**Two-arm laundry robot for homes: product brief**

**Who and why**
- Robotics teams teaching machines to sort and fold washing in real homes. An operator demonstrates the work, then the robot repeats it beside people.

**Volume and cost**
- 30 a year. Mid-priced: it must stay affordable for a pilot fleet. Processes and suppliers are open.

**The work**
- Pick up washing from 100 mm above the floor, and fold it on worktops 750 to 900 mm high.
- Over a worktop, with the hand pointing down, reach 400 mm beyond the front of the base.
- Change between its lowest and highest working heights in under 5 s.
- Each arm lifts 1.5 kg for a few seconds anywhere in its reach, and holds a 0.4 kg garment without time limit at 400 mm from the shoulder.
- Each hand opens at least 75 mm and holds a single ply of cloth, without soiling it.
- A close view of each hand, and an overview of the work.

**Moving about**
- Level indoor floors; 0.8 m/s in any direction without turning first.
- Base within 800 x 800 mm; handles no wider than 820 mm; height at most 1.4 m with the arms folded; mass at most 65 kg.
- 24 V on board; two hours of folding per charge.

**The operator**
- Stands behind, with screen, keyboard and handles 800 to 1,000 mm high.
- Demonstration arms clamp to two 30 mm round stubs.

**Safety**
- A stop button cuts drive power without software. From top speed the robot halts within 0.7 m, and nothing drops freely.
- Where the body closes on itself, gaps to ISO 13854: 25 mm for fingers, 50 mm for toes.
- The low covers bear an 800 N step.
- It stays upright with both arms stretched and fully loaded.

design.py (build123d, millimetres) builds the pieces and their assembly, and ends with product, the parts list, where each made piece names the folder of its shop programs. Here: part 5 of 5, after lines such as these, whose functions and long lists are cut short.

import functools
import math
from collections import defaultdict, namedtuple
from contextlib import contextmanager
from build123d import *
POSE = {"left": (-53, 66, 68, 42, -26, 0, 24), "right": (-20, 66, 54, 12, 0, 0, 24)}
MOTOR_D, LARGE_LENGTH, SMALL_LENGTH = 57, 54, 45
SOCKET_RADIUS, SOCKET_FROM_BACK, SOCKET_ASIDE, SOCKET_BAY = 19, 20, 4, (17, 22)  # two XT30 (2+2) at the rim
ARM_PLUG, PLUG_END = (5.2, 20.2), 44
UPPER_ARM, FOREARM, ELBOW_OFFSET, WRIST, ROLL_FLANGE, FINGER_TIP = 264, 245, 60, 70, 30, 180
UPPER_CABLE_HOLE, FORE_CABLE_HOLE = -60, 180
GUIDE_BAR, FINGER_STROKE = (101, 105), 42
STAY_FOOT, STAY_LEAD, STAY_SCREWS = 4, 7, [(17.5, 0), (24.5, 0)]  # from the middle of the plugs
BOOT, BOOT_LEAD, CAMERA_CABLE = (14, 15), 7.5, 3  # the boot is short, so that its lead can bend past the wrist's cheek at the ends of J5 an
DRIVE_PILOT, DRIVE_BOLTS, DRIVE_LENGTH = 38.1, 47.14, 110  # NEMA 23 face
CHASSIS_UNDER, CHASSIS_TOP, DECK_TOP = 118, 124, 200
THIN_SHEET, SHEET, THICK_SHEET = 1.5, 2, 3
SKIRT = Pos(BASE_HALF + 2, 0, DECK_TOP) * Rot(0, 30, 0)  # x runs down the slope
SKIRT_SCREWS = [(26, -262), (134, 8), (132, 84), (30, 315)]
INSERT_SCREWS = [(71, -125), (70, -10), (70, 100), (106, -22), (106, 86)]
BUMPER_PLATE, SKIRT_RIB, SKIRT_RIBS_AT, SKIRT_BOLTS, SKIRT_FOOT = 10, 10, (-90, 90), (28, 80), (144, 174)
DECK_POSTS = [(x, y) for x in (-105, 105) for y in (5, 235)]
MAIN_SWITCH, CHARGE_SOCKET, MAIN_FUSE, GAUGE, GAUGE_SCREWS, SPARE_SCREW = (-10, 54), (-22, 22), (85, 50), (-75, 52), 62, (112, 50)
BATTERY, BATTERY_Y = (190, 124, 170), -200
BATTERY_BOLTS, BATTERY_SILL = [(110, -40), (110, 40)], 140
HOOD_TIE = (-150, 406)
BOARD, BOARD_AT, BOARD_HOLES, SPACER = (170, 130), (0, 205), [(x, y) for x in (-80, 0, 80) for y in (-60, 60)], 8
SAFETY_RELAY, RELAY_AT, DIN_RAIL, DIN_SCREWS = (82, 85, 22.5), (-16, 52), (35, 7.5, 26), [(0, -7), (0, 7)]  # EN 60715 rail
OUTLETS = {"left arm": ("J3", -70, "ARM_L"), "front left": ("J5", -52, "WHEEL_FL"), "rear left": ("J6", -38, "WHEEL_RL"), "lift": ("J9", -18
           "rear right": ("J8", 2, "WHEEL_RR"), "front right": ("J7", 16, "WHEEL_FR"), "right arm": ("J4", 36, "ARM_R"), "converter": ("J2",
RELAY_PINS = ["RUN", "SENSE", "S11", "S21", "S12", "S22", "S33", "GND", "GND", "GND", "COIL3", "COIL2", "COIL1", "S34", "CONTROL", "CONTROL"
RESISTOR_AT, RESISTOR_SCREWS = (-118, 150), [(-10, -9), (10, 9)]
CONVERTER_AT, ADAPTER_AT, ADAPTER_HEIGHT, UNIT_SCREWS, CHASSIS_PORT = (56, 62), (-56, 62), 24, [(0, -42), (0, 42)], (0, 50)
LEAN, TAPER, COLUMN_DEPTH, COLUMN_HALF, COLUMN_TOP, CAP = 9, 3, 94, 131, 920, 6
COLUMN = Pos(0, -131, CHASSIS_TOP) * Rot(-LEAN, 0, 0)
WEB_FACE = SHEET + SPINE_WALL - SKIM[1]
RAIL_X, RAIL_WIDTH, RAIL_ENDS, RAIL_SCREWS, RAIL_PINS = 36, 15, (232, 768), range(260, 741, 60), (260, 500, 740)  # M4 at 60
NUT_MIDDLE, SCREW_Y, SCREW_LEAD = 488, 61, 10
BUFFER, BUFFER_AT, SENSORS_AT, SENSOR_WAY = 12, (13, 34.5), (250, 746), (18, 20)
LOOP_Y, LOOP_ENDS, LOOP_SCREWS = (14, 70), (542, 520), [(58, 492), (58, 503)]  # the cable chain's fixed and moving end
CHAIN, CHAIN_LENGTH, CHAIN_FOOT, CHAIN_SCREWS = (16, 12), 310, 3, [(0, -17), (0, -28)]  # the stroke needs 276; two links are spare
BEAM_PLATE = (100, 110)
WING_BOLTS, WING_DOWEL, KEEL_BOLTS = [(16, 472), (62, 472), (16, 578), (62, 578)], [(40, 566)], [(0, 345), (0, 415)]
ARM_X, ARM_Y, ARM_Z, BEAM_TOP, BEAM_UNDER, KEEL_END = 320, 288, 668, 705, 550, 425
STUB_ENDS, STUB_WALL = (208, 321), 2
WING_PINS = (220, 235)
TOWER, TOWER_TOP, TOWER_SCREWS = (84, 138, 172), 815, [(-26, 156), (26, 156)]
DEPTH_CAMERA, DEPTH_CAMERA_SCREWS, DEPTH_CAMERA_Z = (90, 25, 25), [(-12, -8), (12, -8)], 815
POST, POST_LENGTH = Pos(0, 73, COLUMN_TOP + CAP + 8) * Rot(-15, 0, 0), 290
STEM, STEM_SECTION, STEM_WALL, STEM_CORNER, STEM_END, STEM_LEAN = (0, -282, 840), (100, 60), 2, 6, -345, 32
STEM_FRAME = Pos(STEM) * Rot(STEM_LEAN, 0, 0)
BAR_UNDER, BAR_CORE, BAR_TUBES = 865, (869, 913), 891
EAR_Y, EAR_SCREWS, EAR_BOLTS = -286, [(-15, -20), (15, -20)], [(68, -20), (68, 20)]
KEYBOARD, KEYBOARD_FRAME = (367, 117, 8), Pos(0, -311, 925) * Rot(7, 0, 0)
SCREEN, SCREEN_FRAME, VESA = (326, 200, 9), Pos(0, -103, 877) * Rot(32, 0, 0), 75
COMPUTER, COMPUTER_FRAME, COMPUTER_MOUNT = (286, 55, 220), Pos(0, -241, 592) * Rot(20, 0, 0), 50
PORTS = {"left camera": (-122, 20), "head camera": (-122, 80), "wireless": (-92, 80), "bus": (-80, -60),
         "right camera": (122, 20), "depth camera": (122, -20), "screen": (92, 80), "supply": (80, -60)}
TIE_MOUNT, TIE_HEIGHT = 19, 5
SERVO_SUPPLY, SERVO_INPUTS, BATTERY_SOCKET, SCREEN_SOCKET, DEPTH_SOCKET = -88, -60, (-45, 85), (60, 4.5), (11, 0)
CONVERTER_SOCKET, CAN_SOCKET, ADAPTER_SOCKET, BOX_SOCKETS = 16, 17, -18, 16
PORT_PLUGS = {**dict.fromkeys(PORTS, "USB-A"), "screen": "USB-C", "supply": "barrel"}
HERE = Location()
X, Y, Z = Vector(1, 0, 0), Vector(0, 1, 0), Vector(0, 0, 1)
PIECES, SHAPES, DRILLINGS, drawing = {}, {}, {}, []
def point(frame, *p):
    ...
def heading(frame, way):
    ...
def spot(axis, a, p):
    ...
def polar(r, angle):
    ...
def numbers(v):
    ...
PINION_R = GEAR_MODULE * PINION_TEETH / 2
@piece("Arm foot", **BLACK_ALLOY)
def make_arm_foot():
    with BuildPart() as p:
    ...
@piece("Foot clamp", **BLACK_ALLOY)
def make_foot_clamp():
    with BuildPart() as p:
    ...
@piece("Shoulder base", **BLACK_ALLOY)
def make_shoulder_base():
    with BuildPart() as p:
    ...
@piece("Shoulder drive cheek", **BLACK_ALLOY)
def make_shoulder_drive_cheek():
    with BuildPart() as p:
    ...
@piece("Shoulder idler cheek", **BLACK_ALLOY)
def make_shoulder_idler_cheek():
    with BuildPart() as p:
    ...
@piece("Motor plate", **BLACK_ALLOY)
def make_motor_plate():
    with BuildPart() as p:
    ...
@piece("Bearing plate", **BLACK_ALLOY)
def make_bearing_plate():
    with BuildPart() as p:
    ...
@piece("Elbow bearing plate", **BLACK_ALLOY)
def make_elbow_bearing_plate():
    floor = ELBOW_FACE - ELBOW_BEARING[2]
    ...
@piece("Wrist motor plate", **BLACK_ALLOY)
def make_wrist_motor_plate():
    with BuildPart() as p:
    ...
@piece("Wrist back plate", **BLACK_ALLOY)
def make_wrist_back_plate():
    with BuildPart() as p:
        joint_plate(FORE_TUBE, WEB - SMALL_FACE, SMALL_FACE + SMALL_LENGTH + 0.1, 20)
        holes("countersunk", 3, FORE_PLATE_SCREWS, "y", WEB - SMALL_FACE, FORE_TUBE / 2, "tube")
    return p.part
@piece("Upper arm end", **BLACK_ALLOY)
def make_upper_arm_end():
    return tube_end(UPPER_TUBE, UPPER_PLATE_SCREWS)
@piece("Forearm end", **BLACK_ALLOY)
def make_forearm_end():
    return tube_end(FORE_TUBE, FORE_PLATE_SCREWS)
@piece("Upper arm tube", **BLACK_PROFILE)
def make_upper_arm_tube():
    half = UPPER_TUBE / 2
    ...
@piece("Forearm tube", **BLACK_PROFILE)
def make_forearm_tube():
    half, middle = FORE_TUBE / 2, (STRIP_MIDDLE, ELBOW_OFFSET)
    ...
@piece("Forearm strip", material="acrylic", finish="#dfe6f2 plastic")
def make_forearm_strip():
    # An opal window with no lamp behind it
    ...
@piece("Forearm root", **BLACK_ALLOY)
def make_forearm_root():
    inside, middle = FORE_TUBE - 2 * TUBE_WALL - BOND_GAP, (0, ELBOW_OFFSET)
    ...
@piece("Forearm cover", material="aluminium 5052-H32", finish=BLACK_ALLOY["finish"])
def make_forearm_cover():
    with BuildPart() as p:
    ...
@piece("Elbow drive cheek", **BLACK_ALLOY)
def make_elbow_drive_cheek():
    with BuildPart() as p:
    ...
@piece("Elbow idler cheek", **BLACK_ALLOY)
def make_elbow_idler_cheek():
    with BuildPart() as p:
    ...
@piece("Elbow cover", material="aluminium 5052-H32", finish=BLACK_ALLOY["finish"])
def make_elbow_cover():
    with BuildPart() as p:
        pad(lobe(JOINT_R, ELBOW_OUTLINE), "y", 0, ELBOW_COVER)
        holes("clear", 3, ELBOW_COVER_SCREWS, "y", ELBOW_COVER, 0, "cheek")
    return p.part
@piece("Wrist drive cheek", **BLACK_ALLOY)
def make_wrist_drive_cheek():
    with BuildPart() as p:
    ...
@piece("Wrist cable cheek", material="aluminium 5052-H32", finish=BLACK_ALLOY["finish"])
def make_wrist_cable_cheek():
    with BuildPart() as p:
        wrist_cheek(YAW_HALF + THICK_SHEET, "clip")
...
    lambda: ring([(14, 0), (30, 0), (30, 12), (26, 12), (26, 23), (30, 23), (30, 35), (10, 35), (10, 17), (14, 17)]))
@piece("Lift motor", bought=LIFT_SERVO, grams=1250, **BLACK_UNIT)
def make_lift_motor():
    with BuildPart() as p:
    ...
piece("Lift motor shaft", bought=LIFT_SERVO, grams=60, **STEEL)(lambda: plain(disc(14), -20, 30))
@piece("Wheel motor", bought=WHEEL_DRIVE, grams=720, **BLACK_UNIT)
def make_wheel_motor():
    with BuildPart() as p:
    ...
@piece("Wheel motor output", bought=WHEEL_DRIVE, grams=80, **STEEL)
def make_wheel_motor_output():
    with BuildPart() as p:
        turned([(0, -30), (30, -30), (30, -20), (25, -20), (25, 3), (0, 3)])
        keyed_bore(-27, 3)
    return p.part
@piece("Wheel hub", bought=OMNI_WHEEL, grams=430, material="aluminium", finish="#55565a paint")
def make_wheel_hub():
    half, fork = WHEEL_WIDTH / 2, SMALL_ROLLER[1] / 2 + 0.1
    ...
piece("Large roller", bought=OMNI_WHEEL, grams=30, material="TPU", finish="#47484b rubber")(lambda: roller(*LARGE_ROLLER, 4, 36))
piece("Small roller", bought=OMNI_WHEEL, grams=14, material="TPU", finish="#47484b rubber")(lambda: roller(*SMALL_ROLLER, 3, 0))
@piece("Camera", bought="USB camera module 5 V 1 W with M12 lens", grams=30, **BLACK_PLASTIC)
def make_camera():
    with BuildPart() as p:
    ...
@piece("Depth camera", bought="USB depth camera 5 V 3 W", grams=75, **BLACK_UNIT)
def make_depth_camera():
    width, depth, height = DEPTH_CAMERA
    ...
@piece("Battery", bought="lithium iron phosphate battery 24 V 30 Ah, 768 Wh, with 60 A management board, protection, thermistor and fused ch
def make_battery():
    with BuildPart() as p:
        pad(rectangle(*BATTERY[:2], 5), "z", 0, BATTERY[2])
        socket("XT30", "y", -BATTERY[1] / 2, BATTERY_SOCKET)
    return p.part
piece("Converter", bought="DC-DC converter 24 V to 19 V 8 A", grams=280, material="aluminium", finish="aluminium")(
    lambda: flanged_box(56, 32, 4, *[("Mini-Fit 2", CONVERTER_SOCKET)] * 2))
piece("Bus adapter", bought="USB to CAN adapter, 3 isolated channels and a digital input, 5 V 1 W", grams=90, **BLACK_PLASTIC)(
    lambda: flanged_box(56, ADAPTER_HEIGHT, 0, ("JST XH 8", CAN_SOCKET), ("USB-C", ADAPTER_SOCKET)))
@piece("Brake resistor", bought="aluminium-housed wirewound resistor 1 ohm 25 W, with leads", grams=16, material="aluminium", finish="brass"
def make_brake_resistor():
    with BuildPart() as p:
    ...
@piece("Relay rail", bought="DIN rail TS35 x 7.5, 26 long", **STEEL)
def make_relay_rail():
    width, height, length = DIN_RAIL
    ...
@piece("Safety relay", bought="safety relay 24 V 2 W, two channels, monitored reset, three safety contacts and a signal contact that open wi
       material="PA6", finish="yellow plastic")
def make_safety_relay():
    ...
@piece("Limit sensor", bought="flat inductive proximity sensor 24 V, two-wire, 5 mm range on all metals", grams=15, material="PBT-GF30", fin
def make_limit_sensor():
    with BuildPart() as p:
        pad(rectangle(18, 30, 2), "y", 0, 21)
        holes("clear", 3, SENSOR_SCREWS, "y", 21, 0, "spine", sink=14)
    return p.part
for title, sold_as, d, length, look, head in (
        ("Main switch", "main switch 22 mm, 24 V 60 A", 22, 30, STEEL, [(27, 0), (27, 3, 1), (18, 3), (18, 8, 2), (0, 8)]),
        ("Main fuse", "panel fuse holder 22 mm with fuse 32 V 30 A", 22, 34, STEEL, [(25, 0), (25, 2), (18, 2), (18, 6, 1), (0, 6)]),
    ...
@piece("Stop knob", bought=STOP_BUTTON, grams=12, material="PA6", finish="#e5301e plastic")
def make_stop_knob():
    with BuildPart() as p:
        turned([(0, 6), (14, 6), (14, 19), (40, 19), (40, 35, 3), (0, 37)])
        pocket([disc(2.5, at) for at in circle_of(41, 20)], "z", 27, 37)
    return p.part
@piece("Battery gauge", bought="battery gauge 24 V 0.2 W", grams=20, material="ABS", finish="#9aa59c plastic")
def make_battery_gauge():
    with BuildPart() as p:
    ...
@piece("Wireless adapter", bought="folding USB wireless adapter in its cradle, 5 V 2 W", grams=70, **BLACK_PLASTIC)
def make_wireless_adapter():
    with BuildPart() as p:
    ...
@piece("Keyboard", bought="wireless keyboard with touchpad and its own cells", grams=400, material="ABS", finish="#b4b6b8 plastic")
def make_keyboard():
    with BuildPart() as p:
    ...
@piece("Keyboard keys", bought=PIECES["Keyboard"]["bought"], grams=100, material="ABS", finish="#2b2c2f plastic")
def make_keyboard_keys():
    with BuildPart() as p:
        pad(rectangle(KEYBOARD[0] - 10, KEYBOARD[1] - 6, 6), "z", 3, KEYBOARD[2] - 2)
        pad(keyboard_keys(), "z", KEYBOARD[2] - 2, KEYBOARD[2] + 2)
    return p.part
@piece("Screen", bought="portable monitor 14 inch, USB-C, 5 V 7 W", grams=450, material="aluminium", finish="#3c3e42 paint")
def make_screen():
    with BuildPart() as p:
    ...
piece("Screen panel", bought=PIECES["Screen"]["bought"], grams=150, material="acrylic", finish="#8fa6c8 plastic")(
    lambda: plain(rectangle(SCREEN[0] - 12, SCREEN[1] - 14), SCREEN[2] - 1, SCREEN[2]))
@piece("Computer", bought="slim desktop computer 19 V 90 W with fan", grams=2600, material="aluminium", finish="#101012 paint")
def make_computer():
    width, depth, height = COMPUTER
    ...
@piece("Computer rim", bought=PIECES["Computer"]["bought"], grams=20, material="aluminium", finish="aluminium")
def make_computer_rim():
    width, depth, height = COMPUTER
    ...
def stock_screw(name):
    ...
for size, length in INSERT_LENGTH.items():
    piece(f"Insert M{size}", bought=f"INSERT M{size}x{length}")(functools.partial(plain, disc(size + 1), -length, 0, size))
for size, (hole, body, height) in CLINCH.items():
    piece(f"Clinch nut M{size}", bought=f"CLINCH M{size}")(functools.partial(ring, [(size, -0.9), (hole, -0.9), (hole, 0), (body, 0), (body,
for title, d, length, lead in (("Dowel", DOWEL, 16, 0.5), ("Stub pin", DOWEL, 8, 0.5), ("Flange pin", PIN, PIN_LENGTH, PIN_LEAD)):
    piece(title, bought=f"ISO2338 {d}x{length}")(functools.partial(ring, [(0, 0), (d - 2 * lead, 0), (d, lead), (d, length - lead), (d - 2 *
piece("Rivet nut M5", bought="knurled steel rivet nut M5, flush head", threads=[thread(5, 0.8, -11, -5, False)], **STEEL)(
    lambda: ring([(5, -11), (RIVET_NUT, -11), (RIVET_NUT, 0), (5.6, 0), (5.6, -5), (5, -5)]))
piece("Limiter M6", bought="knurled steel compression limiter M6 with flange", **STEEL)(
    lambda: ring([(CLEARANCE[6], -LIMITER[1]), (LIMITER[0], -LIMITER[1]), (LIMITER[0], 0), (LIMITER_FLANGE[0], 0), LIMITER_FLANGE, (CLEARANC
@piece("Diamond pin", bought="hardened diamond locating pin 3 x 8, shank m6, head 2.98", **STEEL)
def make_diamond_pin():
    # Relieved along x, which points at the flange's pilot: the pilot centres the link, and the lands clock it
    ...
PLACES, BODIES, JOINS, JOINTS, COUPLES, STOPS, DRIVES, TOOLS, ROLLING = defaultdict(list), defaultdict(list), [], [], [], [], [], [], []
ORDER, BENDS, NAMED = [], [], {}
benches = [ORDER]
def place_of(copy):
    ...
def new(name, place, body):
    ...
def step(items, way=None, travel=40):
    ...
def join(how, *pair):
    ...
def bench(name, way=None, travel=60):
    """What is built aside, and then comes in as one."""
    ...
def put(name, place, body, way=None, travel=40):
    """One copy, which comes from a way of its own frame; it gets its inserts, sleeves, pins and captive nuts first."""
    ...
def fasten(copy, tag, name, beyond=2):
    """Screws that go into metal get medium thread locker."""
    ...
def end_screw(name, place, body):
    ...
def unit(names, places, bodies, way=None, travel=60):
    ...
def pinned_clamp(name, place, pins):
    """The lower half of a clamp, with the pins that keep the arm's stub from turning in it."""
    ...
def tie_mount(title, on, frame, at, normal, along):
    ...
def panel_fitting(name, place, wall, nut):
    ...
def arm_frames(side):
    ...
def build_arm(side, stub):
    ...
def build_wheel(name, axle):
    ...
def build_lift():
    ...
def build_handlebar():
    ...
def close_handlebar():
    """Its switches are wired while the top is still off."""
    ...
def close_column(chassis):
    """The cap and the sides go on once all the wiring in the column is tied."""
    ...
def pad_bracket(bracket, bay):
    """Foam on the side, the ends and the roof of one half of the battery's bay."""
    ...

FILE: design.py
def build_robot():
    chassis = put("Chassis plate", HERE, "base")
    put("Chassis grommet", Pos(*CHASSIS_PORT, CHASSIS_UNDER), "base", Z, 15)
    with bench("lift", Z):
        build_lift()
    fasten(chassis, "column", "Cap screw M6x20")
    back = put("Column back", COLUMN, "base", -Y)
    gussets = [put(f"{hand} stem gusset", COLUMN, "base", -Y) for hand in ("Right", "Left")]
    for gusset in gussets:
        fasten(gusset, "spine", "Button screw M5x10")
    with bench("screen", heading(COLUMN, -Y)):
        NAMED["screen"] = unit(("Screen", "Screen panel"), [SCREEN_FRAME] * 2, ["base"] * 2)[0]
        bracket = put("Screen bracket", COLUMN, "base", heading(COLUMN.inverse() * SCREEN_FRAME, -Z))
        fasten(bracket, "screen", "Black screw M4x12")
    fasten(bracket, "spine", "Cap screw M6x20")
    tie_mount("stem", back, COLUMN, (0, 0, 400), -Y, Z)
    for title, x, y in (("wheels", 0, 105), ("lift lead", -12, 15), ("left floor", -92, -40), ("left bay", -89, 112), ("right floor", 92, -40), ("right bay", 89, 112)):
        tie_mount(title, chassis, HERE, (x, y, CHASSIS_TOP), Z, Y)
    with bench("lift cover", heading(COLUMN, Y), 80):
        cover = put("Lift cover", COLUMN, "base")
        for n, side in enumerate((-1, 1)):
            brush = put("Slot brush", COLUMN * Pos(side * RAIL_X, COLUMN_DEPTH - SHEET), "base", -Y)
            join("glue", brush, cover)
            BENDS.extend([brush, other] for other in (f"Carriage rib-{n + 1}", f"Cable bush-{2 - n}"))
    fasten(cover, "shelf", "Black screw M4x10")
    for x, y in DECK_POSTS:
        put("Deck post", Pos(x, y, CHASSIS_TOP), "base", Z)
    fasten(chassis, "post", "Button screw M4x12")
    for name, axle in AXLES.items():
        build_wheel(name, axle)
    fasten(chassis, "axle", "Black screw M5x16")

    on_rail = FRONT_PANEL_FRAME * Pos(RELAY_AT[0], SHEET, RELAY_AT[1])
    panel = put("Front panel", FRONT_PANEL_FRAME, "base", Z, 80)
    fasten(panel, "chassis", "Button screw M4x8")
    rail = put("Relay rail", on_rail, "base", Y)
    fasten(rail, "panel", "Button screw M3x6")
    for at in BOARD_HOLES:
        put("Board spacer", Pos(*BOARD_AT) * Pos(*at, CHASSIS_TOP), "base", Z)
    NAMED["board"] = put("Power board", Pos(*BOARD_AT, CHASSIS_TOP + SPACER), "base", Z, 80)
    fasten(NAMED["board"], "spacer", "Button screw M3x14", 90)
    for name, at in (("Converter", CONVERTER_AT), ("Bus adapter", ADAPTER_AT)):
        NAMED[name] = put(name, Pos(*at, CHASSIS_TOP), "base", Z)
        fasten(NAMED[name], "chassis", "Button screw M4x8", 90)
    tie_mount("stop bay", NAMED["Bus adapter"], place_of(NAMED["Bus adapter"]), (0, 22, ADAPTER_HEIGHT), Z, Y)
    NAMED["resistor"] = put("Brake resistor", Pos(*RESISTOR_AT, CHASSIS_TOP), "base", Z)
    fasten(NAMED["resistor"], "chassis", "Cap screw M3x6")
    with bench("battery", -Y, 100):
        NAMED["Battery"] = put("Battery", Pos(0, BATTERY_Y, CHASSIS_TOP), "base")
        for hand, side in (("Right", 1), ("Left", -1)):
            with bench(f"{hand.lower()} padded bracket", X * side, 40):
                bracket = put(f"{hand} battery bracket", HERE, "base")
                pad_bracket(bracket, place_of(NAMED["Battery"]) * Rot(0, 0, 90 - 90 * side))
                tie_mount(f"{hand.lower()} sill", bracket, HERE, (side * BATTERY_BOLTS[0][0], BATTERY_Y, BATTERY_SILL), Z, Y)
    fasten(chassis, "battery", "Black screw M5x16")
    NAMED["safety relay"] = put("Safety relay", on_rail, "base", Z)
    join("clamp", NAMED["safety relay"], rail)
    panel = put("Rear panel", REAR_PANEL_FRAME, "base", -Y, 70)
    fasten(panel, "chassis", "Button screw M4x8")
    on_panel = lambda at: REAR_PANEL_FRAME * Pos(at[0], 0, at[1]) * Rot(90, 0, 0)
    for name, at, nut in (("Main switch", MAIN_SWITCH, "Large"), ("Main fuse", MAIN_FUSE, "Large"), ("Charge socket", CHARGE_SOCKET, "Small")):
        panel_fitting(name, on_panel(at), SHEET, nut)
    end_screw("Button screw M4x8", on_panel(SPARE_SCREW), "base")
    NAMED["Battery gauge"] = put("Battery gauge", on_panel(GAUGE), "base", Z)
    NAMED["base open"] = fasten(NAMED["Battery gauge"], "panel", "Button screw M3x6")[0]

    with bench("stem", heading(STEM_FRAME, -Y), 120):
        put("Stem", STEM_FRAME, "base")
        ears = [put("Stem ear", Pos(0, EAR_Y, BAR_UNDER) * Rot(0, 0, turn), "base", X) for turn in (0, 180)]
        for ear in ears:
            fasten(ear, "stem", "Button screw M5x14")
        with bench("handlebar", Z):
            clamps = build_handlebar()
        for ear in ears:
            fasten(ear, "bar", "Button screw M5x10")
    for gusset in gussets:
        fasten(gusset, "stem", "Button screw M5x14")
    with bench("computer", heading(COMPUTER_FRAME, -Y), 80):
        NAMED["Computer"] = unit(("Computer", "Computer rim"), [COMPUTER_FRAME] * 2, ["base"] * 2)[0]
        cradle = put("Computer cradle", COMPUTER_FRAME, "base", Y)
        fasten(cradle, "computer", "Button screw M4x8")
    NAMED["console open"] = fasten(cradle, "stem", "Button screw M5x14")[-1]

    plate = put("Beam plate", COLUMN, "carriage", Y)
    fasten(plate, "rib", "Sunk screw M5x20")
    stubs = {}
    for hand, side in (("Right", 1), ("Left", -1)):
        (x, s), = WING_DOWEL
        join("press", put("Dowel", COLUMN * Pos(side * x, BEAM_PLATE[0], s) * Rot(-90, 0, 0), "carriage", Z), plate)
        NAMED[f"{hand.lower()} bush"] = put("Cable bush", COLUMN * Pos(side * RAIL_X, 0, NUT_MIDDLE), "carriage", Y)
        join("press", NAMED[f"{hand.lower()} bush"], plate)
        wing = put(f"{hand} wing", HERE, "carriage", heading(COLUMN, Y), 140)
        fasten(wing, "plate", "Cap screw M6x16")
        for title, start, way, along in (("wing", (side * 167, 0, BEAM_TOP - 10), Y, Z), ("truss", (side * 167, 172, 650), -Z, X)):
            at, normal = min(SHAPES[f"{hand} wing"]().find_intersection_points(Axis(start, way)), key=lambda hit: (hit[0] - Vector(start) - way * 30).length)
            tie_mount(f"{hand.lower()} {title}", wing, HERE, at, normal, along - normal * along.dot(normal))
        benches[-1][-1] = {"put": benches[-1][-1]["put"], "path": [[0, 0, 45], [side * 45, 10, 0], [0, 0, 120]]}
        with bench(f"{hand.lower()} stub", Y):
            stubs[hand.lower()] = put("Arm stub", Pos(side * ARM_X, 0, ARM_Z), "carriage")
            for y, turn in zip(STUB_ENDS, (90, -90)):
                join("press", put("Stub bush", Pos(side * ARM_X, y, ARM_Z) * Rot(turn, 0, 0), "carriage", Z), stubs[hand.lower()])
        clamp = pinned_clamp("Wing clamp", Pos(side * ARM_X, 0, ARM_Z), [(0, y) for y in WING_PINS])
        fasten(clamp, "wing", "Cap screw M5x30")
        join("clamp", clamp, stubs[hand.lower()])
    fasten(put("Keel", COLUMN, "carriage", Y, 120), "plate", "Cap screw M6x20")
    with bench("camera tower", Z):
        tower = put("Camera tower", HERE, "carriage")
        put("Camera sleeve", Pos(0, TOWER[2], DEPTH_CAMERA_Z), "carriage", Y)
        NAMED["depth camera"] = put("Depth camera", Pos(0, TOWER[2] + 3, DEPTH_CAMERA_Z), "carriage", Y)
        fasten(tower, "camera", "Cap screw M3x12")
    fasten(tower, "wing", "Cap screw M4x16")
    for side, stub in stubs.items():
        build_arm(side, stub)

    close_handlebar()
    close_column(chassis)
    hood = put("Battery hood", HERE, "base", -Y, 250)
    fasten(hood, "bracket", "Button screw M4x8")
    fasten(put("Deck", Pos(0, 0, DECK_TOP - THICK_SHEET), "base", Y, 330), "post", "Button screw M4x12")
    for hand, side in (("right", 1), ("left", -1)):
        at, normal = (Vector(side * v.X, v.Y, v.Z) for v in (point(HOOD_SIDE, *HOOD_TIE, THIN_SHEET), HOOD_NORMAL))
        tie_mount(f"{hand} hood", hood, HERE, at, normal, Y)
        slope = SKIRT if side > 0 else Pos(-SKIRT.position.X, 0, DECK_TOP) * Rot(0, 180 - SKIRT.orientation.Y, 0)
        layer = lambda height: slope * Pos(0, 0, side * height)
        with bench(f"{hand} skirt", Z, 90):
            bumper = put("Skirt bumper", layer(-THIN_SHEET - BUMPER_PLATE / 2), "base")
            for y in SKIRT_RIBS_AT:
                put("Skirt bracket", Pos(0, y, CHASSIS_TOP) * Rot(0, 0, 90 - 90 * side), "base", -Z)
            fasten(bumper, hand, "Sunk screw M5x20")
            put("Skirt", layer(-THIN_SHEET / 2), "base", Z * side)
            put("Skirt insert", layer(THICK_SHEET / 2), "base", Z * side)
            for name, points, height in (("Button screw M4x10", SKIRT_SCREWS, 0), ("Button screw M3x14", INSERT_SCREWS, THICK_SHEET)):
                step([new(name, layer(height) * Pos(*at) * Rot(90 - 90 * side, 0, 0), "base") for at in points], heading(slope, Z * side), stock_screw(name) + 2)
    fasten(chassis, "skirt", "Black screw M5x16")
    keyboard = unit(("Keyboard", "Keyboard keys"), [KEYBOARD_FRAME] * 2, ["base"] * 2, Z)[0]
    for clamp in clamps:
        join("glue", keyboard, clamp)  # it lifts off, on self-adhesive hook-and-loop pads


# ======== Wiring ========

def end(title, by, at, out, row=None, **more):
    """A socket or terminal of a bought unit, in that unit's own frame."""
    frame = place_of(NAMED[title])
    return {"on": NAMED[title], "by": by, "at": numbers(point(frame, *at)), "out": numbers(heading(frame, out)),
            **({"row": numbers(heading(frame, row))} if row else {}), **more}


def on_board(ref, **more):
    return {"board": NAMED["board"], "ref": OUTLETS[ref][0] if ref in OUTLETS else ref, **more}


def tie(title, rise=2.5):
    frame = place_of(NAMED[title])
    return {"tie": NAMED[title], "at": numbers(point(frame, 0, 0, TIE_HEIGHT + rise)), "along": numbers(heading(frame, X))}


def ties(*titles, rise=2.5):
    return {title: tie(title, rise) for title in titles}


def hold(frame, at, along, **how):
    return {"at": numbers(point(frame, *at)), "along": numbers(heading(frame, along)), **how}


def led(frame, *points):
    return [numbers(point(frame, *p)) for p in points]


def harness(name, after, ends, runs, holds=None, **conductors):
    return {"name": name, **({"after": NAMED[after]} if after else {}), "ends": ends, "holds": holds or {}, "runs": runs, **conductors}


def bus_wires(a, b, branch, bus, amps, insulation="silicone", pair=24):
    """24 V in AWG18, which bears more than the branch's 7.5 A fuse, and a CAN pair, which is twisted 40 times a metre before it is sleeved."""
    cores = ((branch, f"AWG18 {insulation} red", amps), ("GND", f"AWG18 {insulation} black", amps),
             (f"CAN_{bus}H", f"AWG{pair} silicone yellow", 0.05), (f"CAN_{bus}L", f"AWG{pair} silicone green", 0.05))
    return [[net, f"{a}.{pin}", f"{b}.{pin}", size, load] for pin, (net, size, load) in enumerate(cores, 1)]


def later(facts, step):
    return {**facts, "after": NAMED[step]}


def braided(*via, **more):
    return {"via": list(via), "cover": "braid", **more}


def twisted(*via):
    return {"via": list(via), "cover": "twisted"}


def sleeved(*via):
    return {"via": list(via), "cover": "sleeve"}


def usb(a, b, amps=0.3, d=3.5):
    return {"kind": "black USB robot cable", "d": d, "from": a, "to": b, "amps": amps}


def port(name):
    x, z = PORTS[name]
    return end("Computer", PORT_PLUGS[name], (x, 0, z), Y, X)


def round_gusset(way):
    """Up through the notch in the battery hood, and round the back of the stem gusset to the computer."""
    return [[way * x, y, z] for x, y, z in ((20, -102, 442), (26, -138, 468), (50, -172, 476), (86, -160, 488), (96, -130, 520), (82, -148, 554))]


def arm_wiring(side):
    foot, yoke, upper, fore, wrist, barrel, hand = arm_frames(side)
    way, bus, done = (1 if side == "right" else -1), side[0].upper(), f"{side} arm done"
    own = lambda *titles: [f"{side} {title}" for title in titles]
    aside = lambda frame, *points: led(frame, *((way * x, y, z) for x, y, z in points))
    length = lambda n: LARGE_LENGTH if n < 4 else SMALL_LENGTH
    flank = lambda n, k, **more: end(f"{side} J{n}", "XT30 2+2", (SOCKET_RADIUS, k * SOCKET_ASIDE, SOCKET_FROM_BACK - length(n)), X, Z, keyed="both sockets are in parallel", **more)
    link = lambda n, after, a, b, runs, amps, holds=None: harness(
        f"{side} J{n} to J{n + 1}", after, {"a": a, "b": b}, runs, holds, wires=bus_wires("a", "b", f"ARM_{bus}", bus, amps, "PTFE" if n == 3 else "silicone", 22))
    stay = lambda title, k: later(hold(place_of(NAMED[f"{side} {title}"]), (0, -k * SOCKET_ASIDE, 0), Z, tie=NAMED[f"{side} {title}"]), f"{side} stays on")
    clip = hold(place_of(NAMED[f"{side} clip"]), (0, *CLIP_EYE), X, by=NAMED[f"{side} clip"])
    gusset, spine_foot, spine_middle, at_foot, shoulder, forearm_end, at_wrist, tube_open, elbow_open = own(
        "gusset", "spine foot", "spine middle", "foot", "shoulder", "forearm end", "wrist", "tube open", "elbow open")
    outlet, elbow = OUTLETS[f"{side} arm"][1], upper * Pos(-UPPER_ARM, 0)
    plug = end(f"{side} J1", "XT30 2+2", (PLUG_END, SOCKET_ASIDE, SOCKET_FROM_BACK - LARGE_LENGTH), X, Z, drawn=NAMED[f"{side} plug"], keyed="label", fitted_in_place=True)
    in_column = {**ties(gusset, spine_foot, spine_middle), "truss": later(tie(f"{side} truss"), done),
                 **{title: hold(COLUMN, (way * CHAIN_X, y, s - 5), Z, by=NAMED[f"{side} {title}"]) for title, y, s in zip(("spine", "carriage"), LOOP_Y, LOOP_ENDS)},
                 "beam": hold(COLUMN, (way * RAIL_X, BEAM_PLATE[0] - 6, NUT_MIDDLE), Y, by=NAMED[f"{side} bush"])}
    in_elbow = {title: later(hold(place_of(NAMED[f"{side} {title}"]), (0, 0, 0), Z, by=NAMED[f"{side} {title}"]), elbow_open) for title in ("inlet", "channel")}
    turns = range(80, 690 + POSE[side][2], 45)
    coil = [spot("y", 26.5 + 10 * k / len(turns), polar(14, angle)) for k, angle in enumerate(turns)]
    return [
        harness(f"{side} arm feed", f"{side} bush", {"a": on_board(f"{side} arm", keyed="label", fitted_in_place=True), "b": later(plug, done)}, [
            braided("a", 229, [outlet, 150, 180], *aside(HERE, (76, 100, 168), (78, 30, 164)), gusset,
                    208, *aside(HERE, (78, -70, 165), (77, -88, 235)), spine_foot, 176, spine_middle, 186, "spine"),
            {"via": ["spine", CHAIN_LENGTH + 10, *aside(COLUMN, (CHAIN_X, LOOP_Y[0], CHAIN_TOP), (CHAIN_X, sum(LOOP_Y) / 2, CHAIN_TOP + CHAIN_R), (CHAIN_X, LOOP_Y[1], CHAIN_TOP)), "carriage"],
             "cover": "twisted", "chain": True},
            braided("carriage", 84, *aside(COLUMN, (70, 70, 488), (56, 69, 478), (40, 72, 482), (RAIL_X, 82, NUT_MIDDLE - 1)), "beam", 197, *led(COLUMN, (way * 38, 135, 492)), *aside(HERE, (95, 152, 590)), "truss",
                    455, *aside(HERE, (230, 187, 643), (275, 198, 670), (305, 199, 675), (ARM_X, 215, 670), (ARM_X, 320, ARM_Z)),
                    *led(foot, (58, -20, 8), (45, -62, 30), (16, -72, 43)), "b")], in_column, wires=bus_wires("a", "b", f"ARM_{bus}", bus, 4, pair=22)),
        link(1, tube_open, later(flank(1, -1, fitted_in_place=True), done), flank(2, 1), [
            braided("a", 148, *led(foot, (-4, -42, 44), (-2, -48, 33), (0, -42, 21.5), (0, -25, 21), (0, 30, 21), (0, 42, 12)), at_foot, dressed=True),
            braided(at_foot, 500, *led(foot, (0, 62, -48), (0, 108, -10), (0, 115, 130)),
                    *led(upper, (-135, 70, 0), (-125, 36, 0)), shoulder, 75, *led(upper, (UPPER_CABLE_HOLE, 22, 0), (-50, 8, 2)), "b")], 3.5,
             {title: later(tie(title), done) for title in (at_foot, shoulder)}),
        link(2, tube_open, flank(2, -1), flank(3, -1), [sleeved("a", 255, *led(upper, (-70, -4, -10), (-132, -12, 10), (-200, -6, -6)), "b")], 2.5),
        link(3, tube_open, flank(3, 1), later(flank(4, 1, fitted_in_place=True), f"{side} J4"), [twisted(
            "a", 52, *led(elbow, (44, 8, 3), (46, 20, 0), (38, 25.7, 2)), "inlet", 190, *led(elbow, *coil), "channel",
            288, *led(fore, (-2, 37.4, 50), (6, 36, 57), (11, 20, ELBOW_OFFSET), (13, 8, ELBOW_OFFSET), (30, 0, ELBOW_OFFSET), (110, -4, 52), (180, -4, ELBOW_OFFSET)), "b")], 1.6, in_elbow),
        link(4, elbow_open, flank(4, -1), later(flank(5, -1, fitted_in_place=True), done), [braided(
            "a", 90, *led(fore, (192, 6, ELBOW_OFFSET + 2), (FORE_CABLE_HOLE, 20, ELBOW_OFFSET), (192, 33, ELBOW_OFFSET)), forearm_end,
            120, *led(wrist, (-2, 50, 6), (8, 52, 32)), "clip", 62, *led(wrist, (47, 39, 61), (58, 47, 63), (65, 40, 61)), "b")], 1.2,
             {forearm_end: later(tie(forearm_end), done), "clip": later(clip, done)}),
        link(5, done, flank(5, 1), flank(6, 1), [braided(
            "a", 110, *led(wrist, (66, 52, 50), (34, 42, 23)), at_wrist, 146, *led(wrist, (32, 40, -50), (54, 25, -76)), *led(barrel, (2, 6, -62)), "stay", STAY_LEAD, "b")], 0.8,
             {**ties(at_wrist), "stay": stay("roll stay", 1)}),
        link(6, done, flank(6, -1), flank(7, -1), [braided(
            "a", STAY_LEAD, "roll stay", 146, *led(barrel, (4, -4, -68), (32, -4, -94)), *led(hand, (60, -4, -68)), "grip stay", STAY_LEAD, "b")], 0.5,
             {title: stay(title, -1) for title in ("roll stay", "grip stay")}),
    ]


def boot(title):
    return hold(place_of(NAMED[f"{title} boot"]), (0, 0, 4 - BOOT[1]), Z, by=NAMED[f"{title} boot"])


def camera_wiring(side):
    foot, yoke, upper, fore, wrist, barrel, hand = arm_frames(side)
    way = 1 if side == "right" else -1
    aside = lambda *points: [[way * x, y, z] for x, y, z in points]
    forearm, elbow, upper_arm, wing, column = held = [f"{side} {title}" for title in ("forearm", "elbow", "upper arm", "wing", "column")]
    ends = {"camera": end(f"{side} camera", "JST GH 4", (0, 0, 0), -Z, X, after=NAMED[f"{side} camera"]), "port": port(f"{side} camera")}
    runs = [["camera", BOOT_LEAD, "boot", 500, *led(hand, (30, 14, 86)), *led(wrist, (75, 70, 104), (5, 60, 88)), *led(fore, (185, 14, 100)), forearm, 40.1, elbow,
             455, *led(fore, (0, -25, 108), (-55, -70, 55)), *led(upper, (-240, -70, -70), (-170, -20, -42)), upper_arm,
             740, *led(upper, (-70, 0, -60)), *aside((330, 130, 660), (270, 80, 640), (205, 90, 782), (172, 125, 762)), wing],
            [wing, 550, *aside((170, 85, 500), (155, 30, 400), (125, -25, 480)), column],
            [column, 335, *aside((118, -20, 660), (130, -110, 690), (122, -190, 635)), "port"]]
    cables = [usb("camera", "port", d=CAMERA_CABLE)]
    if side == "right":
        ends.update(depth=end("depth camera", "USB-C", (DEPTH_CAMERA[0] / 2, *DEPTH_SOCKET), X, Y), second=port("depth camera"))
        runs += [["depth", 205, [120, 175, 805], [160, 135, 750], wing], [column, 295, [120, -25, 645], [135, -110, 650], [122, -180, 595], "second"]]
        cables.append(usb("depth", "second", 0.6))
    return harness(f"{side} camera leads", None, ends, runs, {"boot": boot(side), **ties(*held)}, cables=cables)


def base_wiring():
    wheel_ends = {key: made for name in WHEELS for key, made in (
        (name, end(name, "Mini-Fit 2x2", (0, 0, -DRIVE_LENGTH), -Z, X, keyed="label")), (f"{name} outlet", on_board(name, keyed="label")))}
    under_port = hold(HERE, (*CHASSIS_PORT, CHASSIS_UNDER - 12), Z)
    limit_ends = lambda name, way: {"a": end(f"{name} sensor", "lead", (5, 10, -15), -Z, Y, pitch=1.4), "b": end("lift", "JST PH 2", (30 * way, 0, SERVO_INPUTS), X * way, Y, keyed="label")}
    limit_wires = lambda name: [signal("SENSOR_24V", "a.1", "b.1", "brown"), signal(name.upper() + "_LIMIT", "a.2", "b.2", "blue")]
    beside_sensor = lambda s: hold(COLUMN, (-12.5, WEB_FACE + 2.4, s), Z, by="tape", on=NAMED["spine"])
    heavy = lambda net, a, b, colour: [net, a, b, f"6 mm2 silicone {colour}", 29.3]
    signal = lambda net, a, b, colour: [net, a, b, f"AWG24 {colour}", 0.1]
    pair = lambda net, size, amps: [[net, "a.1", "b.1", f"{size} red", amps], ["GND", "a.2", "b.2", f"{size} black", amps]]
    return [
        harness("battery lead", "base open", {"a": end("Battery", "ring M5", (72, -BATTERY[1] / 2, 125), -Z, -Y), "b": end("Main fuse", "ferrule", (0, 11, -26), Y)},
                [["a", 66, "b"]], wires=[heavy("BATTERY", "a.1", "b.1", "red")]),
        harness("fuse lead", "base open", {"a": end("Main fuse", "ferrule", (-11, 0, -26), -X), "b": end("Main switch", "ferrule", (11, 0, -24), X)},
                [["a", 66, "b"]], wires=[heavy("FUSED", "a.1", "b.1", "red")]),
        harness("main feed", "base open", {"switch": end("Main switch", "ferrule", (0, -11, -24), -Y), "minus": end("Battery", "ring M5", (72, BATTERY[1] / 2, 62), -Z, Y), "inlet": on_board("J1")},
                [["switch", 232, [10, -300, 136], [88, -296, 140], [112, -268, 152], "right sill", 166, [110, -130, 152], "right floor"], ["minus", 124, [76, -126, 148], "right floor"],
                 ["right floor", 153, "right bay", 145, [90, 150, 145], [112, 180, 160], [118, 205, 152], "inlet"]], ties("right sill", "right floor", "right bay", rise=4),
                wires=[heavy("+24V", "switch.1", "inlet.2", "red"), heavy("GND", "minus.1", "inlet.1", "black")]),
        harness("charge lead", "base open", {"a": end("Charge socket", "solder", (0, 0, -16), -Z, X, pitch=5), "b": end("Battery", "XT30", spot("y", -BATTERY[1] / 2, BATTERY_SOCKET), -Y, X)},
                [sleeved("a", 105, [-32, -285, 155], [-40, -295, 190], "b")], wires=pair("CHARGE", "AWG18 silicone", 5)),
        harness("wheel loom", "base open", wheel_ends,
                [*(sleeved(f"{name} outlet", 115, [OUTLETS[name][1] * 0.8, 152, 176], [OUTLETS[name][1] * 0.2, 128, 142], "wheels") for name in WHEELS),
                 braided("wheels", 80, [0, 68, 136], [0, 51, 122], "port"),
                 *(braided("port", 110 if "front" in name else 175, *led(AXLES[name], (0, -6, 85)), name) for name in WHEELS)], {"wheels": tie("wheels", 4.5), "port": under_port},
                wires=[wire for name in WHEELS for wire in bus_wires(f"{name} outlet", name, OUTLETS[name][2], "B", 3.3)]),
        harness("lift lead", "base open", {"a": on_board("lift", keyed="label"), "b": end("lift", "Mini-Fit 2x2", (0, 30, SERVO_SUPPLY), Y, X)},
                [sleeved("a", 195, [-17, 150, 186], [-18, 100, 160], [-18, 50, 138], "lift lead", 58, "b")], ties("lift lead"), wires=bus_wires("a", "b", "LIFT", "B", 4)),
        harness("lower limit lead", "lift open", limit_ends("lower", 1),
                [sleeved("a", 200, *led(COLUMN, (14, 20, 222), (*SENSOR_WAY, 140), (40, 30, 110), (46, 55, 88)), "b")], wires=limit_wires("lower")),
        # The stop lead climbs inside the spine with the upper limit lead; the spine's flange stands between it and the energy chain
        harness("spine loom", "lift open", {**limit_ends("upper", -1), "stop": end("stop", "screw", (-11, 0, -18), -X, Y, pitch=3), "J11": later(on_board("J11"), "base open")},
                [sleeved("a", 42, "sensor lead 3", 130.2, "sensor lead 2", 130.2, "sensor lead 1", 130.2, "sensor lead 0", 39, "lower tape",
                         192, *led(COLUMN, (-15, 17, 228), (-SENSOR_WAY[0] - 2, SENSOR_WAY[1], 142)), "spine fork", 90, *led(COLUMN, (-47, 34, 62), (-49, 54, 72)), "b"),
                 sleeved("sensor lead 3", 42, "upper tape", 88, *led(COLUMN, (-13, 13, 758), (-17, 20, 778), (-20, 29, 789)), "stop lead",
                         105, *led(COLUMN, (-28, 66, 792), (-46, 64, 795), (-48, 42, 798), (-32, 33, 799)), "stop"),
                 sleeved("spine fork", 113, [-48, -85, 163], "stop floor", 106, "stop bay", 215, [-82, 140, 160], [-84, 200, 172], [-68, 240, 170], "J11")],
                {**ties(*(f"sensor lead {k}" for k in range(4)), "spine fork", "stop lead"), "lower tape": beside_sensor(265), "upper tape": beside_sensor(728),
                 **{title: later(tie(title), "base open") for title in ("stop floor", "stop bay")}},
                wires=[*limit_wires("upper"), signal("S11", "J11.1", "stop.1", "orange"), signal("LINK1", "J11.4", "stop.2", "grey"),
                       signal("S21", "J11.2", "stop.3", "white"), signal("LINK2", "J11.3", "stop.4", "violet")]),
        harness("control loom", "console open", {
            "enable": end("Enable switch", "solder", (0, -6, -11), -Y, X, pitch=2), "reset": end("Reset button", "solder", (0, -6, -11), -Y, X, pitch=3),
            "gauge": end("Battery gauge", "JST XH 2", (0, 0, -14), -Z, X), **{ref: on_board(ref) for ref in ("J12", "J13")}},
                [*([ref, cut, [x, 235, 158], "board fork"] for ref, cut, x in (("J12", 85, -54), ("J13", 112, -32))),
                 braided("board fork", 90, "left bay", 153, "left floor"),
                 sleeved("left floor", 166, [-110, -130, 152], "left sill", 136, [-111, -268, 152], [-92, -287, 170], "gauge"),
                 braided("left floor", 360, [-82, -110, 145], [-70, -128, 185], [-20, -112, 290], "riser", 131, "stem",
                         465, *led(STEM_FRAME, (0, 12, STEM_END), (0, 0, -100)), [0, -292, 862], "bar fork"),
                 ["bar fork", 85, [-20, -255, 885], "enable"], ["bar fork", 80, [35, -268, 885], "reset"]],
                {**ties("left bay", "left floor", "left sill", "riser", "stem"), "board fork": hold(HERE, (-88, 195, 155), Y), "bar fork": hold(HERE, (8, -272, 895), Y)},
                wires=[signal("LINK1", "J12.1", "enable.1", "grey"), signal("S12", "J12.3", "enable.2", "blue"),
                       signal("LINK2", "J12.2", "enable.3", "violet"), signal("S22", "J12.4", "enable.4", "brown"),
                       signal("S33", "J12.5", "reset.1", "yellow"), signal("RESET", "J12.6", "reset.2", "green"),
                       signal("CONTROL", "J13.1", "gauge.1", "red"), signal("GND", "J13.2", "gauge.2", "black")]),
        harness("safety relay lead", "base open", {"a": on_board("J14"), "b": end("safety relay", "pluggable 3.81 16", (SAFETY_RELAY[0] / 2, SAFETY_RELAY[1] / 2, 0), X, Y)},
                [["a", 115, [-75, 262, 158], [-92, 252, 168], "b"]],
                wires=[signal(net, f"a.{pin}", f"b.{pin}", {"CONTROL": "red", "GND": "black"}.get(net, "blue")) for pin, net in enumerate(RELAY_PINS, 1)]),
        harness("resistor lead", "base open", {"a": on_board("J15", keyed="label"), "b": end("resistor", "lead", (0, 13.5, 8), Y, X, pitch=3)},
                [sleeved("a", 135, [-72, 212, 182], [-108, 210, 172], [-116, 186, 138], "b")],
                wires=[[net, f"a.{pin}", f"b.{pin}", "AWG18 silicone white", 4] for pin, net in enumerate(("DRIVES", "BRAKE"), 1)]),
        harness("converter lead", "base open", {"a": on_board("converter"), "b": end("Converter", "Mini-Fit 2", (CONVERTER_SOCKET, 35, BOX_SOCKETS), Y, X)},
                [sleeved("a", 95, [65, 155, 176], [70, 130, 146], "b")], wires=pair("PC", "AWG18 silicone", 4.1)),
        harness("computer lead", "console open", {"a": end("Converter", "Mini-Fit 2", (CONVERTER_SOCKET, -35, BOX_SOCKETS), -Y, X), "b": port("supply")},
                [braided("a", 400, [86, -10, 150], [84, -110, 165], [64, -127, 192], [35, -112, 290], "right riser", 300, *round_gusset(1), "b")],
                ties("right riser"), wires=pair("+19V", "AWG18 silicone", 4.8)),
        harness("CAN lead", "base open", {"a": on_board("J10"), "b": end("Bus adapter", "JST XH 8", (CAN_SOCKET, 35, BOX_SOCKETS), Y, X)},
                [twisted("a", 65, [-30, 135, 156], "b")],
                wires=[[net, f"a.{pin}", f"b.{pin}", f"AWG26 silicone {colour}", 0.05] for pin, (net, colour) in enumerate(
                    [("RUN", "white"), *((f"CAN_{bus}{wire}", colour) for bus in "LBR" for wire, colour in (("H", "yellow"), ("L", "green"))), ("GND", "black")], 1)]),
        harness("adapter lead", "console open", {"a": end("Bus adapter", "USB-C", (ADAPTER_SOCKET, -35, BOX_SOCKETS), -Y, X), "b": port("bus")},
                [["a", 380, [-86, -35, 152], [-84, -105, 168], [-74, -126, 195], [-40, -112, 290], "left riser", 300, *round_gusset(-1), "b"]],
                ties("left riser"), cables=[usb("a", "b")]),
        harness("head leads", None, {"camera": end("head camera", "JST GH 4", (0, 0, 0), -Z, X, after=NAMED["head camera"]), "radio": end("wireless", "lead", (0, -32, 5), -Y),
                                     "first": port("head camera"), "second": port("wireless")},
                [["camera", BOOT_LEAD, "boot", 125, *led(POST, (0, -50, 312), (0, -34, 272)), "post top", 166, "post foot", 265, [-22, 62, 965], [-70, 95, 945], [-102, 65, 920], "left column top"],
                 ["radio", 145, [-72, -2, 933], [-100, 15, 915], "left column top"],
                 ["left column top", 360, [-112, -20, 760], [-122, -190, 705], "first"], ["left column top", 355, [-106, -20, 775], [-92, -190, 705], "second"]],
                {"boot": boot("head"), **ties("post top", "post foot", "left column top")}, cables=[usb("camera", "first", d=CAMERA_CABLE), usb("radio", "second", 0.4)]),
        harness("screen lead", None, {"a": end("screen", "USB-C", (SCREEN[0] / 2, *SCREEN_SOCKET), X, Y), "b": port("screen")},
                [["a", 260, [215, -25, 912], [170, 30, 925], [110, 40, 900], "right column top", 365, [108, -20, 765], [92, -190, 705], "b"]],
                ties("right column top"), cables=[usb("a", "b", 1.5, 4)]),
    ]


def wiring():
    return [*base_wiring(), *(made for side in POSE for made in (*arm_wiring(side), camera_wiring(side)))]


def copies(name):
    return [place * SHAPES[name]() for place in PLACES[name]]


def reach(side, *angles):
    """Joint values that bring an arm to these angles from the folded pose."""
    return {f"{side} J{n + 1}": angle - POSE[side][n] for n, angle in enumerate(angles)}


def grip(opening):
    return {f"{side} grip": math.degrees((opening - POSE[side][6]) / PINION_R) for side in POSE}


if __name__ == "__main__":
    build_robot()
    assembly = Compound(children=[
        *copies("Arm foot"),  # Arm foot
        *copies("Foot clamp"),  # Foot clamp
        *copies("Shoulder base"),  # Shoulder base
        *copies("Shoulder drive cheek"),  # Shoulder drive cheek
        *copies("Shoulder idler cheek"),  # Shoulder idler cheek
        *copies("Motor plate"),  # Motor plate
        *copies("Bearing plate"),  # Bearing plate
        *copies("Elbow bearing plate"),  # Elbow bearing plate
        *copies("Wrist motor plate"),  # Wrist motor plate
        *copies("Wrist back plate"),  # Wrist back plate
        *copies("Upper arm end"),  # Upper arm end
        *copies("Forearm end"),  # Forearm end
        *copies("Upper arm tube"),  # Upper arm tube
        *copies("Forearm tube"),  # Forearm tube
        *copies("Forearm strip"),  # Forearm strip
        *copies("Forearm root"),  # Forearm root
        *copies("Forearm cover"),  # Forearm cover
        *copies("Elbow drive cheek"),  # Elbow drive cheek
        *copies("Elbow idler cheek"),  # Elbow idler cheek
        *copies("Elbow cover"),  # Elbow cover
        *copies("Wrist drive cheek"),  # Wrist drive cheek
        *copies("Wrist cable cheek"),  # Wrist cable cheek
        *copies("Wrist bridge"),  # Wrist bridge
        *copies("Wrist bumper"),  # Wrist bumper
        *copies("Yaw housing"),  # Yaw housing
        *copies("Yaw can"),  # Yaw can
        *copies("Roll barrel"),  # Roll barrel
        *copies("Roll adapter"),  # Roll adapter
        *copies("Gripper barrel"),  # Gripper barrel
        *copies("Lead stay"),  # Lead stay
        *copies("Pinion hub"),  # Pinion hub
        *copies("Pinion"),  # Pinion
        *copies("Rack"),  # Rack
        *copies("Finger guide"),  # Finger guide
        *copies("Finger"),  # Finger
        *copies("Pad plate"),  # Pad plate
        *copies("Finger pad"),  # Finger pad
        *copies("Wrist camera holder"),  # Wrist camera holder
        *copies("Chassis plate"),  # Chassis plate
        *copies("Axle housing"),  # Axle housing
        *copies("Wheel shaft"),  # Wheel shaft
        *copies("Axle spacer"),  # Axle spacer
        *copies("Hub cover"),  # Hub cover
        *copies("Rear panel"),  # Rear panel
        *copies("Front panel"),  # Front panel
        *copies("Deck post"),  # Deck post
        *copies("Deck"),  # Deck
        *copies("Skirt"),  # Skirt
        *copies("Skirt insert"),  # Skirt insert
        *copies("Skirt bumper"),  # Skirt bumper
        *copies("Skirt bracket"),  # Skirt bracket
        *copies("Battery hood"),  # Battery hood
        *copies("Right battery bracket"),  # Right battery bracket
        *copies("Left battery bracket"),  # Left battery bracket
        *copies("Battery pad"),  # Battery pad
        *copies("Power board"),  # Power board
        *copies("Spine"),  # Spine
        *copies("Column gusset"),  # Column gusset
        *copies("Lift motor plate"),  # Lift motor plate
        *copies("Thrust bearing plate"),  # Thrust bearing plate
        *copies("Top bearing plate"),  # Top bearing plate
        *copies("Bearing retainer"),  # Bearing retainer
        *copies("Carriage plate"),  # Carriage plate
        *copies("Carriage rib"),  # Carriage rib
        *copies("Nut block"),  # Nut block
        *copies("Cable bracket"),  # Cable bracket
        *copies("Beam plate"),  # Beam plate
        *copies("Lift cover"),  # Lift cover
        *copies("Column back"),  # Column back
        *copies("Right column side"),  # Right column side
        *copies("Left column side"),  # Left column side
        *copies("Right column corner"),  # Right column corner
        *copies("Left column corner"),  # Left column corner
        *copies("Column cap"),  # Column cap
        *copies("Camera post"),  # Camera post
        *copies("Post foot"),  # Post foot
        *copies("Head camera holder"),  # Head camera holder
        *copies("Right wing"),  # Right wing
        *copies("Left wing"),  # Left wing
        *copies("Wing clamp"),  # Wing clamp
        *copies("Arm stub"),  # Arm stub
        *copies("Keel"),  # Keel
        *copies("Camera tower"),  # Camera tower
        *copies("Camera sleeve"),  # Camera sleeve
        *copies("Stem"),  # Stem
        *copies("Right stem gusset"),  # Right stem gusset
        *copies("Left stem gusset"),  # Left stem gusset
        *copies("Stem ear"),  # Stem ear
        *copies("Handlebar top"),  # Handlebar top
        *copies("Handlebar bottom"),  # Handlebar bottom
        *copies("Right handlebar core"),  # Right handlebar core
        *copies("Left handlebar core"),  # Left handlebar core
        *copies("Right end cap"),  # Right end cap
        *copies("Left end cap"),  # Left end cap
        *copies("Handlebar edging"),  # Handlebar edging
        *copies("Grip tube"),  # Grip tube
        *copies("Grip saddle"),  # Grip saddle
        *copies("Leader stub"),  # Leader stub
        *copies("Leader plug"),  # Leader plug
        *copies("Right keyboard clamp"),  # Right keyboard clamp
        *copies("Left keyboard clamp"),  # Left keyboard clamp
        *copies("Screen bracket"),  # Screen bracket
        *copies("Computer cradle"),  # Computer cradle
        *copies("Large actuator"),  # Large actuator
        *copies("Large actuator output"),  # Large actuator output
        *copies("Small actuator"),  # Small actuator
        *copies("Small actuator output"),  # Small actuator output
        *copies("Thin bearing inner"),  # Thin bearing inner
        *copies("Thin bearing outer"),  # Thin bearing outer
        *copies("Elbow bearing inner"),  # Elbow bearing inner
        *copies("Elbow bearing outer"),  # Elbow bearing outer
        *copies("Thrust bearing inner"),  # Thrust bearing inner
        *copies("Thrust bearing outer"),  # Thrust bearing outer
        *copies("Top bearing inner"),  # Top bearing inner
        *copies("Top bearing outer"),  # Top bearing outer
        *copies("Pinion washer"),  # Pinion washer
        *copies("Wheel washer"),  # Wheel washer
        *copies("Shaft key"),  # Shaft key
        *copies("Lift buffer"),  # Lift buffer
        *copies("Board spacer"),  # Board spacer
        *copies("Screw lock nut"),  # Screw lock nut
        *copies("Large panel nut"),  # Large panel nut
        *copies("Small panel nut"),  # Small panel nut
        *copies("Arm grommet"),  # Arm grommet
        *copies("Stub bush"),  # Stub bush
        *copies("Chassis grommet"),  # Chassis grommet
        *copies("Cable bush"),  # Cable bush
        *copies("Camera boot"),  # Camera boot
        *copies("Chain end"),  # Chain end
        *copies("Energy chain"),  # Energy chain
        *copies("Cable grip"),  # Cable grip
        *copies("Slot brush"),  # Slot brush
        *copies("Grip"),  # Grip
        *copies("Arm plug"),  # Arm plug
        *copies("Axle lock nut"),  # Axle lock nut
        *copies("Tie mount"),  # Tie mount
        *copies("Lead clip"),  # Lead clip
        *copies("Slot nut"),  # Slot nut
        *copies("Finger rail"),  # Finger rail
        *copies("Finger slider"),  # Finger slider
        *copies("Lift rail"),  # Lift rail
        *copies("Lift block"),  # Lift block
        *copies("Ball screw"),  # Ball screw
        *copies("Ball nut"),  # Ball nut
        *copies("Shaft coupling"),  # Shaft coupling
        *copies("Lift motor"),  # Lift motor
        *copies("Lift motor shaft"),  # Lift motor shaft
        *copies("Wheel motor"),  # Wheel motor
        *copies("Wheel motor output"),  # Wheel motor output
        *copies("Wheel hub"),  # Wheel hub
        *copies("Large roller"),  # Large roller
        *copies("Small roller"),  # Small roller
        *copies("Camera"),  # Camera
        *copies("Depth camera"),  # Depth camera
        *copies("Battery"),  # Battery
        *copies("Converter"),  # Converter
        *copies("Bus adapter"),  # Bus adapter
        *copies("Relay rail"),  # Relay rail

        *copies("Brake resistor"),  # Brake resistor
        *copies("Safety relay"),  # Safety relay
        *copies("Limit sensor"),  # Limit sensor
        *copies("Main switch"),  # Main switch
        *copies("Main fuse"),  # Main fuse
        *copies("Charge socket"),  # Charge socket
        *copies("Enable switch"),  # Enable switch
        *copies("Reset button"),  # Reset button
        *copies("Stop button"),  # Stop button
        *copies("Stop knob"),  # Stop knob
        *copies("Battery gauge"),  # Battery gauge
        *copies("Wireless adapter"),  # Wireless adapter
        *copies("Keyboard"),  # Keyboard
        *copies("Keyboard keys"),  # Keyboard keys
        *copies("Screen"),  # Screen
        *copies("Screen panel"),  # Screen panel
        *copies("Computer"),  # Computer
        *copies("Computer rim"),  # Computer rim
        *copies("Insert M3"),  # Insert M3
        *copies("Insert M4"),  # Insert M4
        *copies("Insert M5"),  # Insert M5
        *copies("Clinch nut M3"),  # Clinch nut M3
        *copies("Clinch nut M4"),  # Clinch nut M4
        *copies("Clinch nut M5"),  # Clinch nut M5
        *copies("Dowel"),  # Dowel
        *copies("Stub pin"),  # Stub pin
        *copies("Flange pin"),  # Flange pin
        *copies("Diamond pin"),  # Diamond pin
        *copies("Rivet nut M5"),  # Rivet nut M5
        *copies("Limiter M6"),  # Limiter M6
        *copies("Cap screw M4x12"),  # Cap screw M4x12
        *copies("Cap screw M3x12"),  # Cap screw M3x12
        *copies("Sunk screw M5x16"),  # Sunk screw M5x16
        *copies("Sunk screw M4x16"),  # Sunk screw M4x16
        *copies("Cap screw M4x16"),  # Cap screw M4x16
        *copies("Cap screw M5x20"),  # Cap screw M5x20
        *copies("Button screw M3x8"),  # Button screw M3x8
        *copies("Cap screw M6x20"),  # Cap screw M6x20
        *copies("Button screw M5x10"),  # Button screw M5x10
        *copies("Black screw M4x12"),  # Black screw M4x12
        *copies("Black screw M4x10"),  # Black screw M4x10
        *copies("Button screw M4x10"),  # Button screw M4x10
        *copies("Bright screw M2x8"),  # Bright screw M2x8
        *copies("Black screw M4x8"),  # Black screw M4x8
        *copies("Button screw M5x12"),  # Button screw M5x12
        *copies("Button screw M4x12"),  # Button screw M4x12
        *copies("Cap screw M5x12"),  # Cap screw M5x12
        *copies("Black screw M5x16"),  # Black screw M5x16
        *copies("Button screw M3x14"),  # Button screw M3x14
        *copies("Button screw M4x8"),  # Button screw M4x8
        *copies("Button screw M3x6"),  # Button screw M3x6
        *copies("Button screw M5x14"),  # Button screw M5x14
        *copies("Button screw M4x45"),  # Button screw M4x45
        *copies("Sunk screw M5x20"),  # Sunk screw M5x20
        *copies("Cap screw M5x45"),  # Cap screw M5x45
        *copies("Cap screw M3x10"),  # Cap screw M3x10
        *copies("Black screw M4x16"),  # Black screw M4x16
        *copies("Sunk screw M3x8"),  # Sunk screw M3x8
        *copies("Cap screw M2x6"),  # Cap screw M2x6
        *copies("Cap screw M3x20"),  # Cap screw M3x20
        *copies("Sunk screw M3x12"),  # Sunk screw M3x12
        *copies("Black screw M3x10"),  # Black screw M3x10
        *copies("Black screw M3x8"),  # Black screw M3x8
        *copies("Sunk screw M3x10"),  # Sunk screw M3x10
        *copies("Cap screw M3x6"),  # Cap screw M3x6
        *copies("Button screw M3x10"),  # Button screw M3x10
        *copies("Black screw M3x6"),  # Black screw M3x6
        *copies("Cap screw M5x30"),  # Cap screw M5x30
        *copies("Cap screw M6x16"),  # Cap screw M6x16
    ])

    product = {
        "name": "Two-arm laundry robot",
        "yearly": 30,
        "pieces": PIECES,
        "bodies": BODIES,
        "joins": JOINS,
        "joints": JOINTS,
        "stops": STOPS,
        "couples": COUPLES,
        "bends": BENDS,
        "drives": DRIVES,
        "tools": TOOLS,
        "rolls": {"along": [0, 1, 0], "wheels": ROLLING},
        "order": ORDER,
        # +24V: battery, 30 A main fuse and main switch to the power board. The fuse is no larger than the 6 mm2 feed, the inlet or K1 and K2 (30 A each);
        #   29.3 A flow with every branch at its working load, the wheels pushing with their rated torque at full speed.
        # DRIVES, 24 V: from +24V through K1 and K2 in series. The stop button or the enable switch drops both within 50 ms through the safety relay,
        #   with no program in the way; RUN only tells the computer. Then, and whenever the supply fails, the lift's brake falls in and K3 shorts
        #   the motors through 1 ohm and a 10 A fuse, which stops the base in about 0.5 m from top speed and slows the sinking arms. Only the reset button starts them again,
        #   precharged through K1, a 4 A fuse, K3 and that resistor. Each of the three relays has a safety contact of its own.
        #   ARM_L, ARM_R (7.5 A each; 4 A at work, 240 W for half a second): arm feed, then from actuator to actuator; each has its driver and two encoders inside,
        #   on CAN_L or CAN_R. The gripper's actuator has its terminator switched on.
        #   WHEEL_FL, _FR, _RL, _RR (7.5 A each): wheel loom to the four gear motors with their drivers and encoders, on CAN_B.
        #   LIFT (7.5 A): lift lead to the servo, which terminates CAN_B; its driver releases the brake, reads the two limit sensors, and stops
        #   when its current strays by 100 N from the carriage's weight.
        # CONTROL, 24 V (2 A): safety relay, coils of K1 and K3, and battery gauge.
        # +19V (8 A): converter on PC (7.5 A) to the computer. 5 V: its USB ports to four cameras, screen, radio and CAN adapter.
        "harnesses": wiring(),
        "show": [
            {"move": {"roll": 150, "lift": -120, **reach("left", -22, 112, 72, 45, 0, 0), **reach("right", 22, 112, 72, 45, 0, 0), **grip(FINGER_STROKE)}, "seconds": 1.6},
            {"move": grip(0), "seconds": 0.5},
            {"move": {"lift": 160, **reach("left", -4, 85, 95, 40, -25, 70), **reach("right", 4, 85, 95, 40, 25, -70)}, "seconds": 2.8},
            {"move": {"lift": 40, **reach("left", -30, 105, 80, 50, 15, -45), **reach("right", 22, 115, 100, 55, -15, 45)}, "seconds": 1.4},
            {"move": grip(FINGER_STROKE), "seconds": 0.5},
        ],
        "spec": {"grams": 50000, "volts": 24},
    }
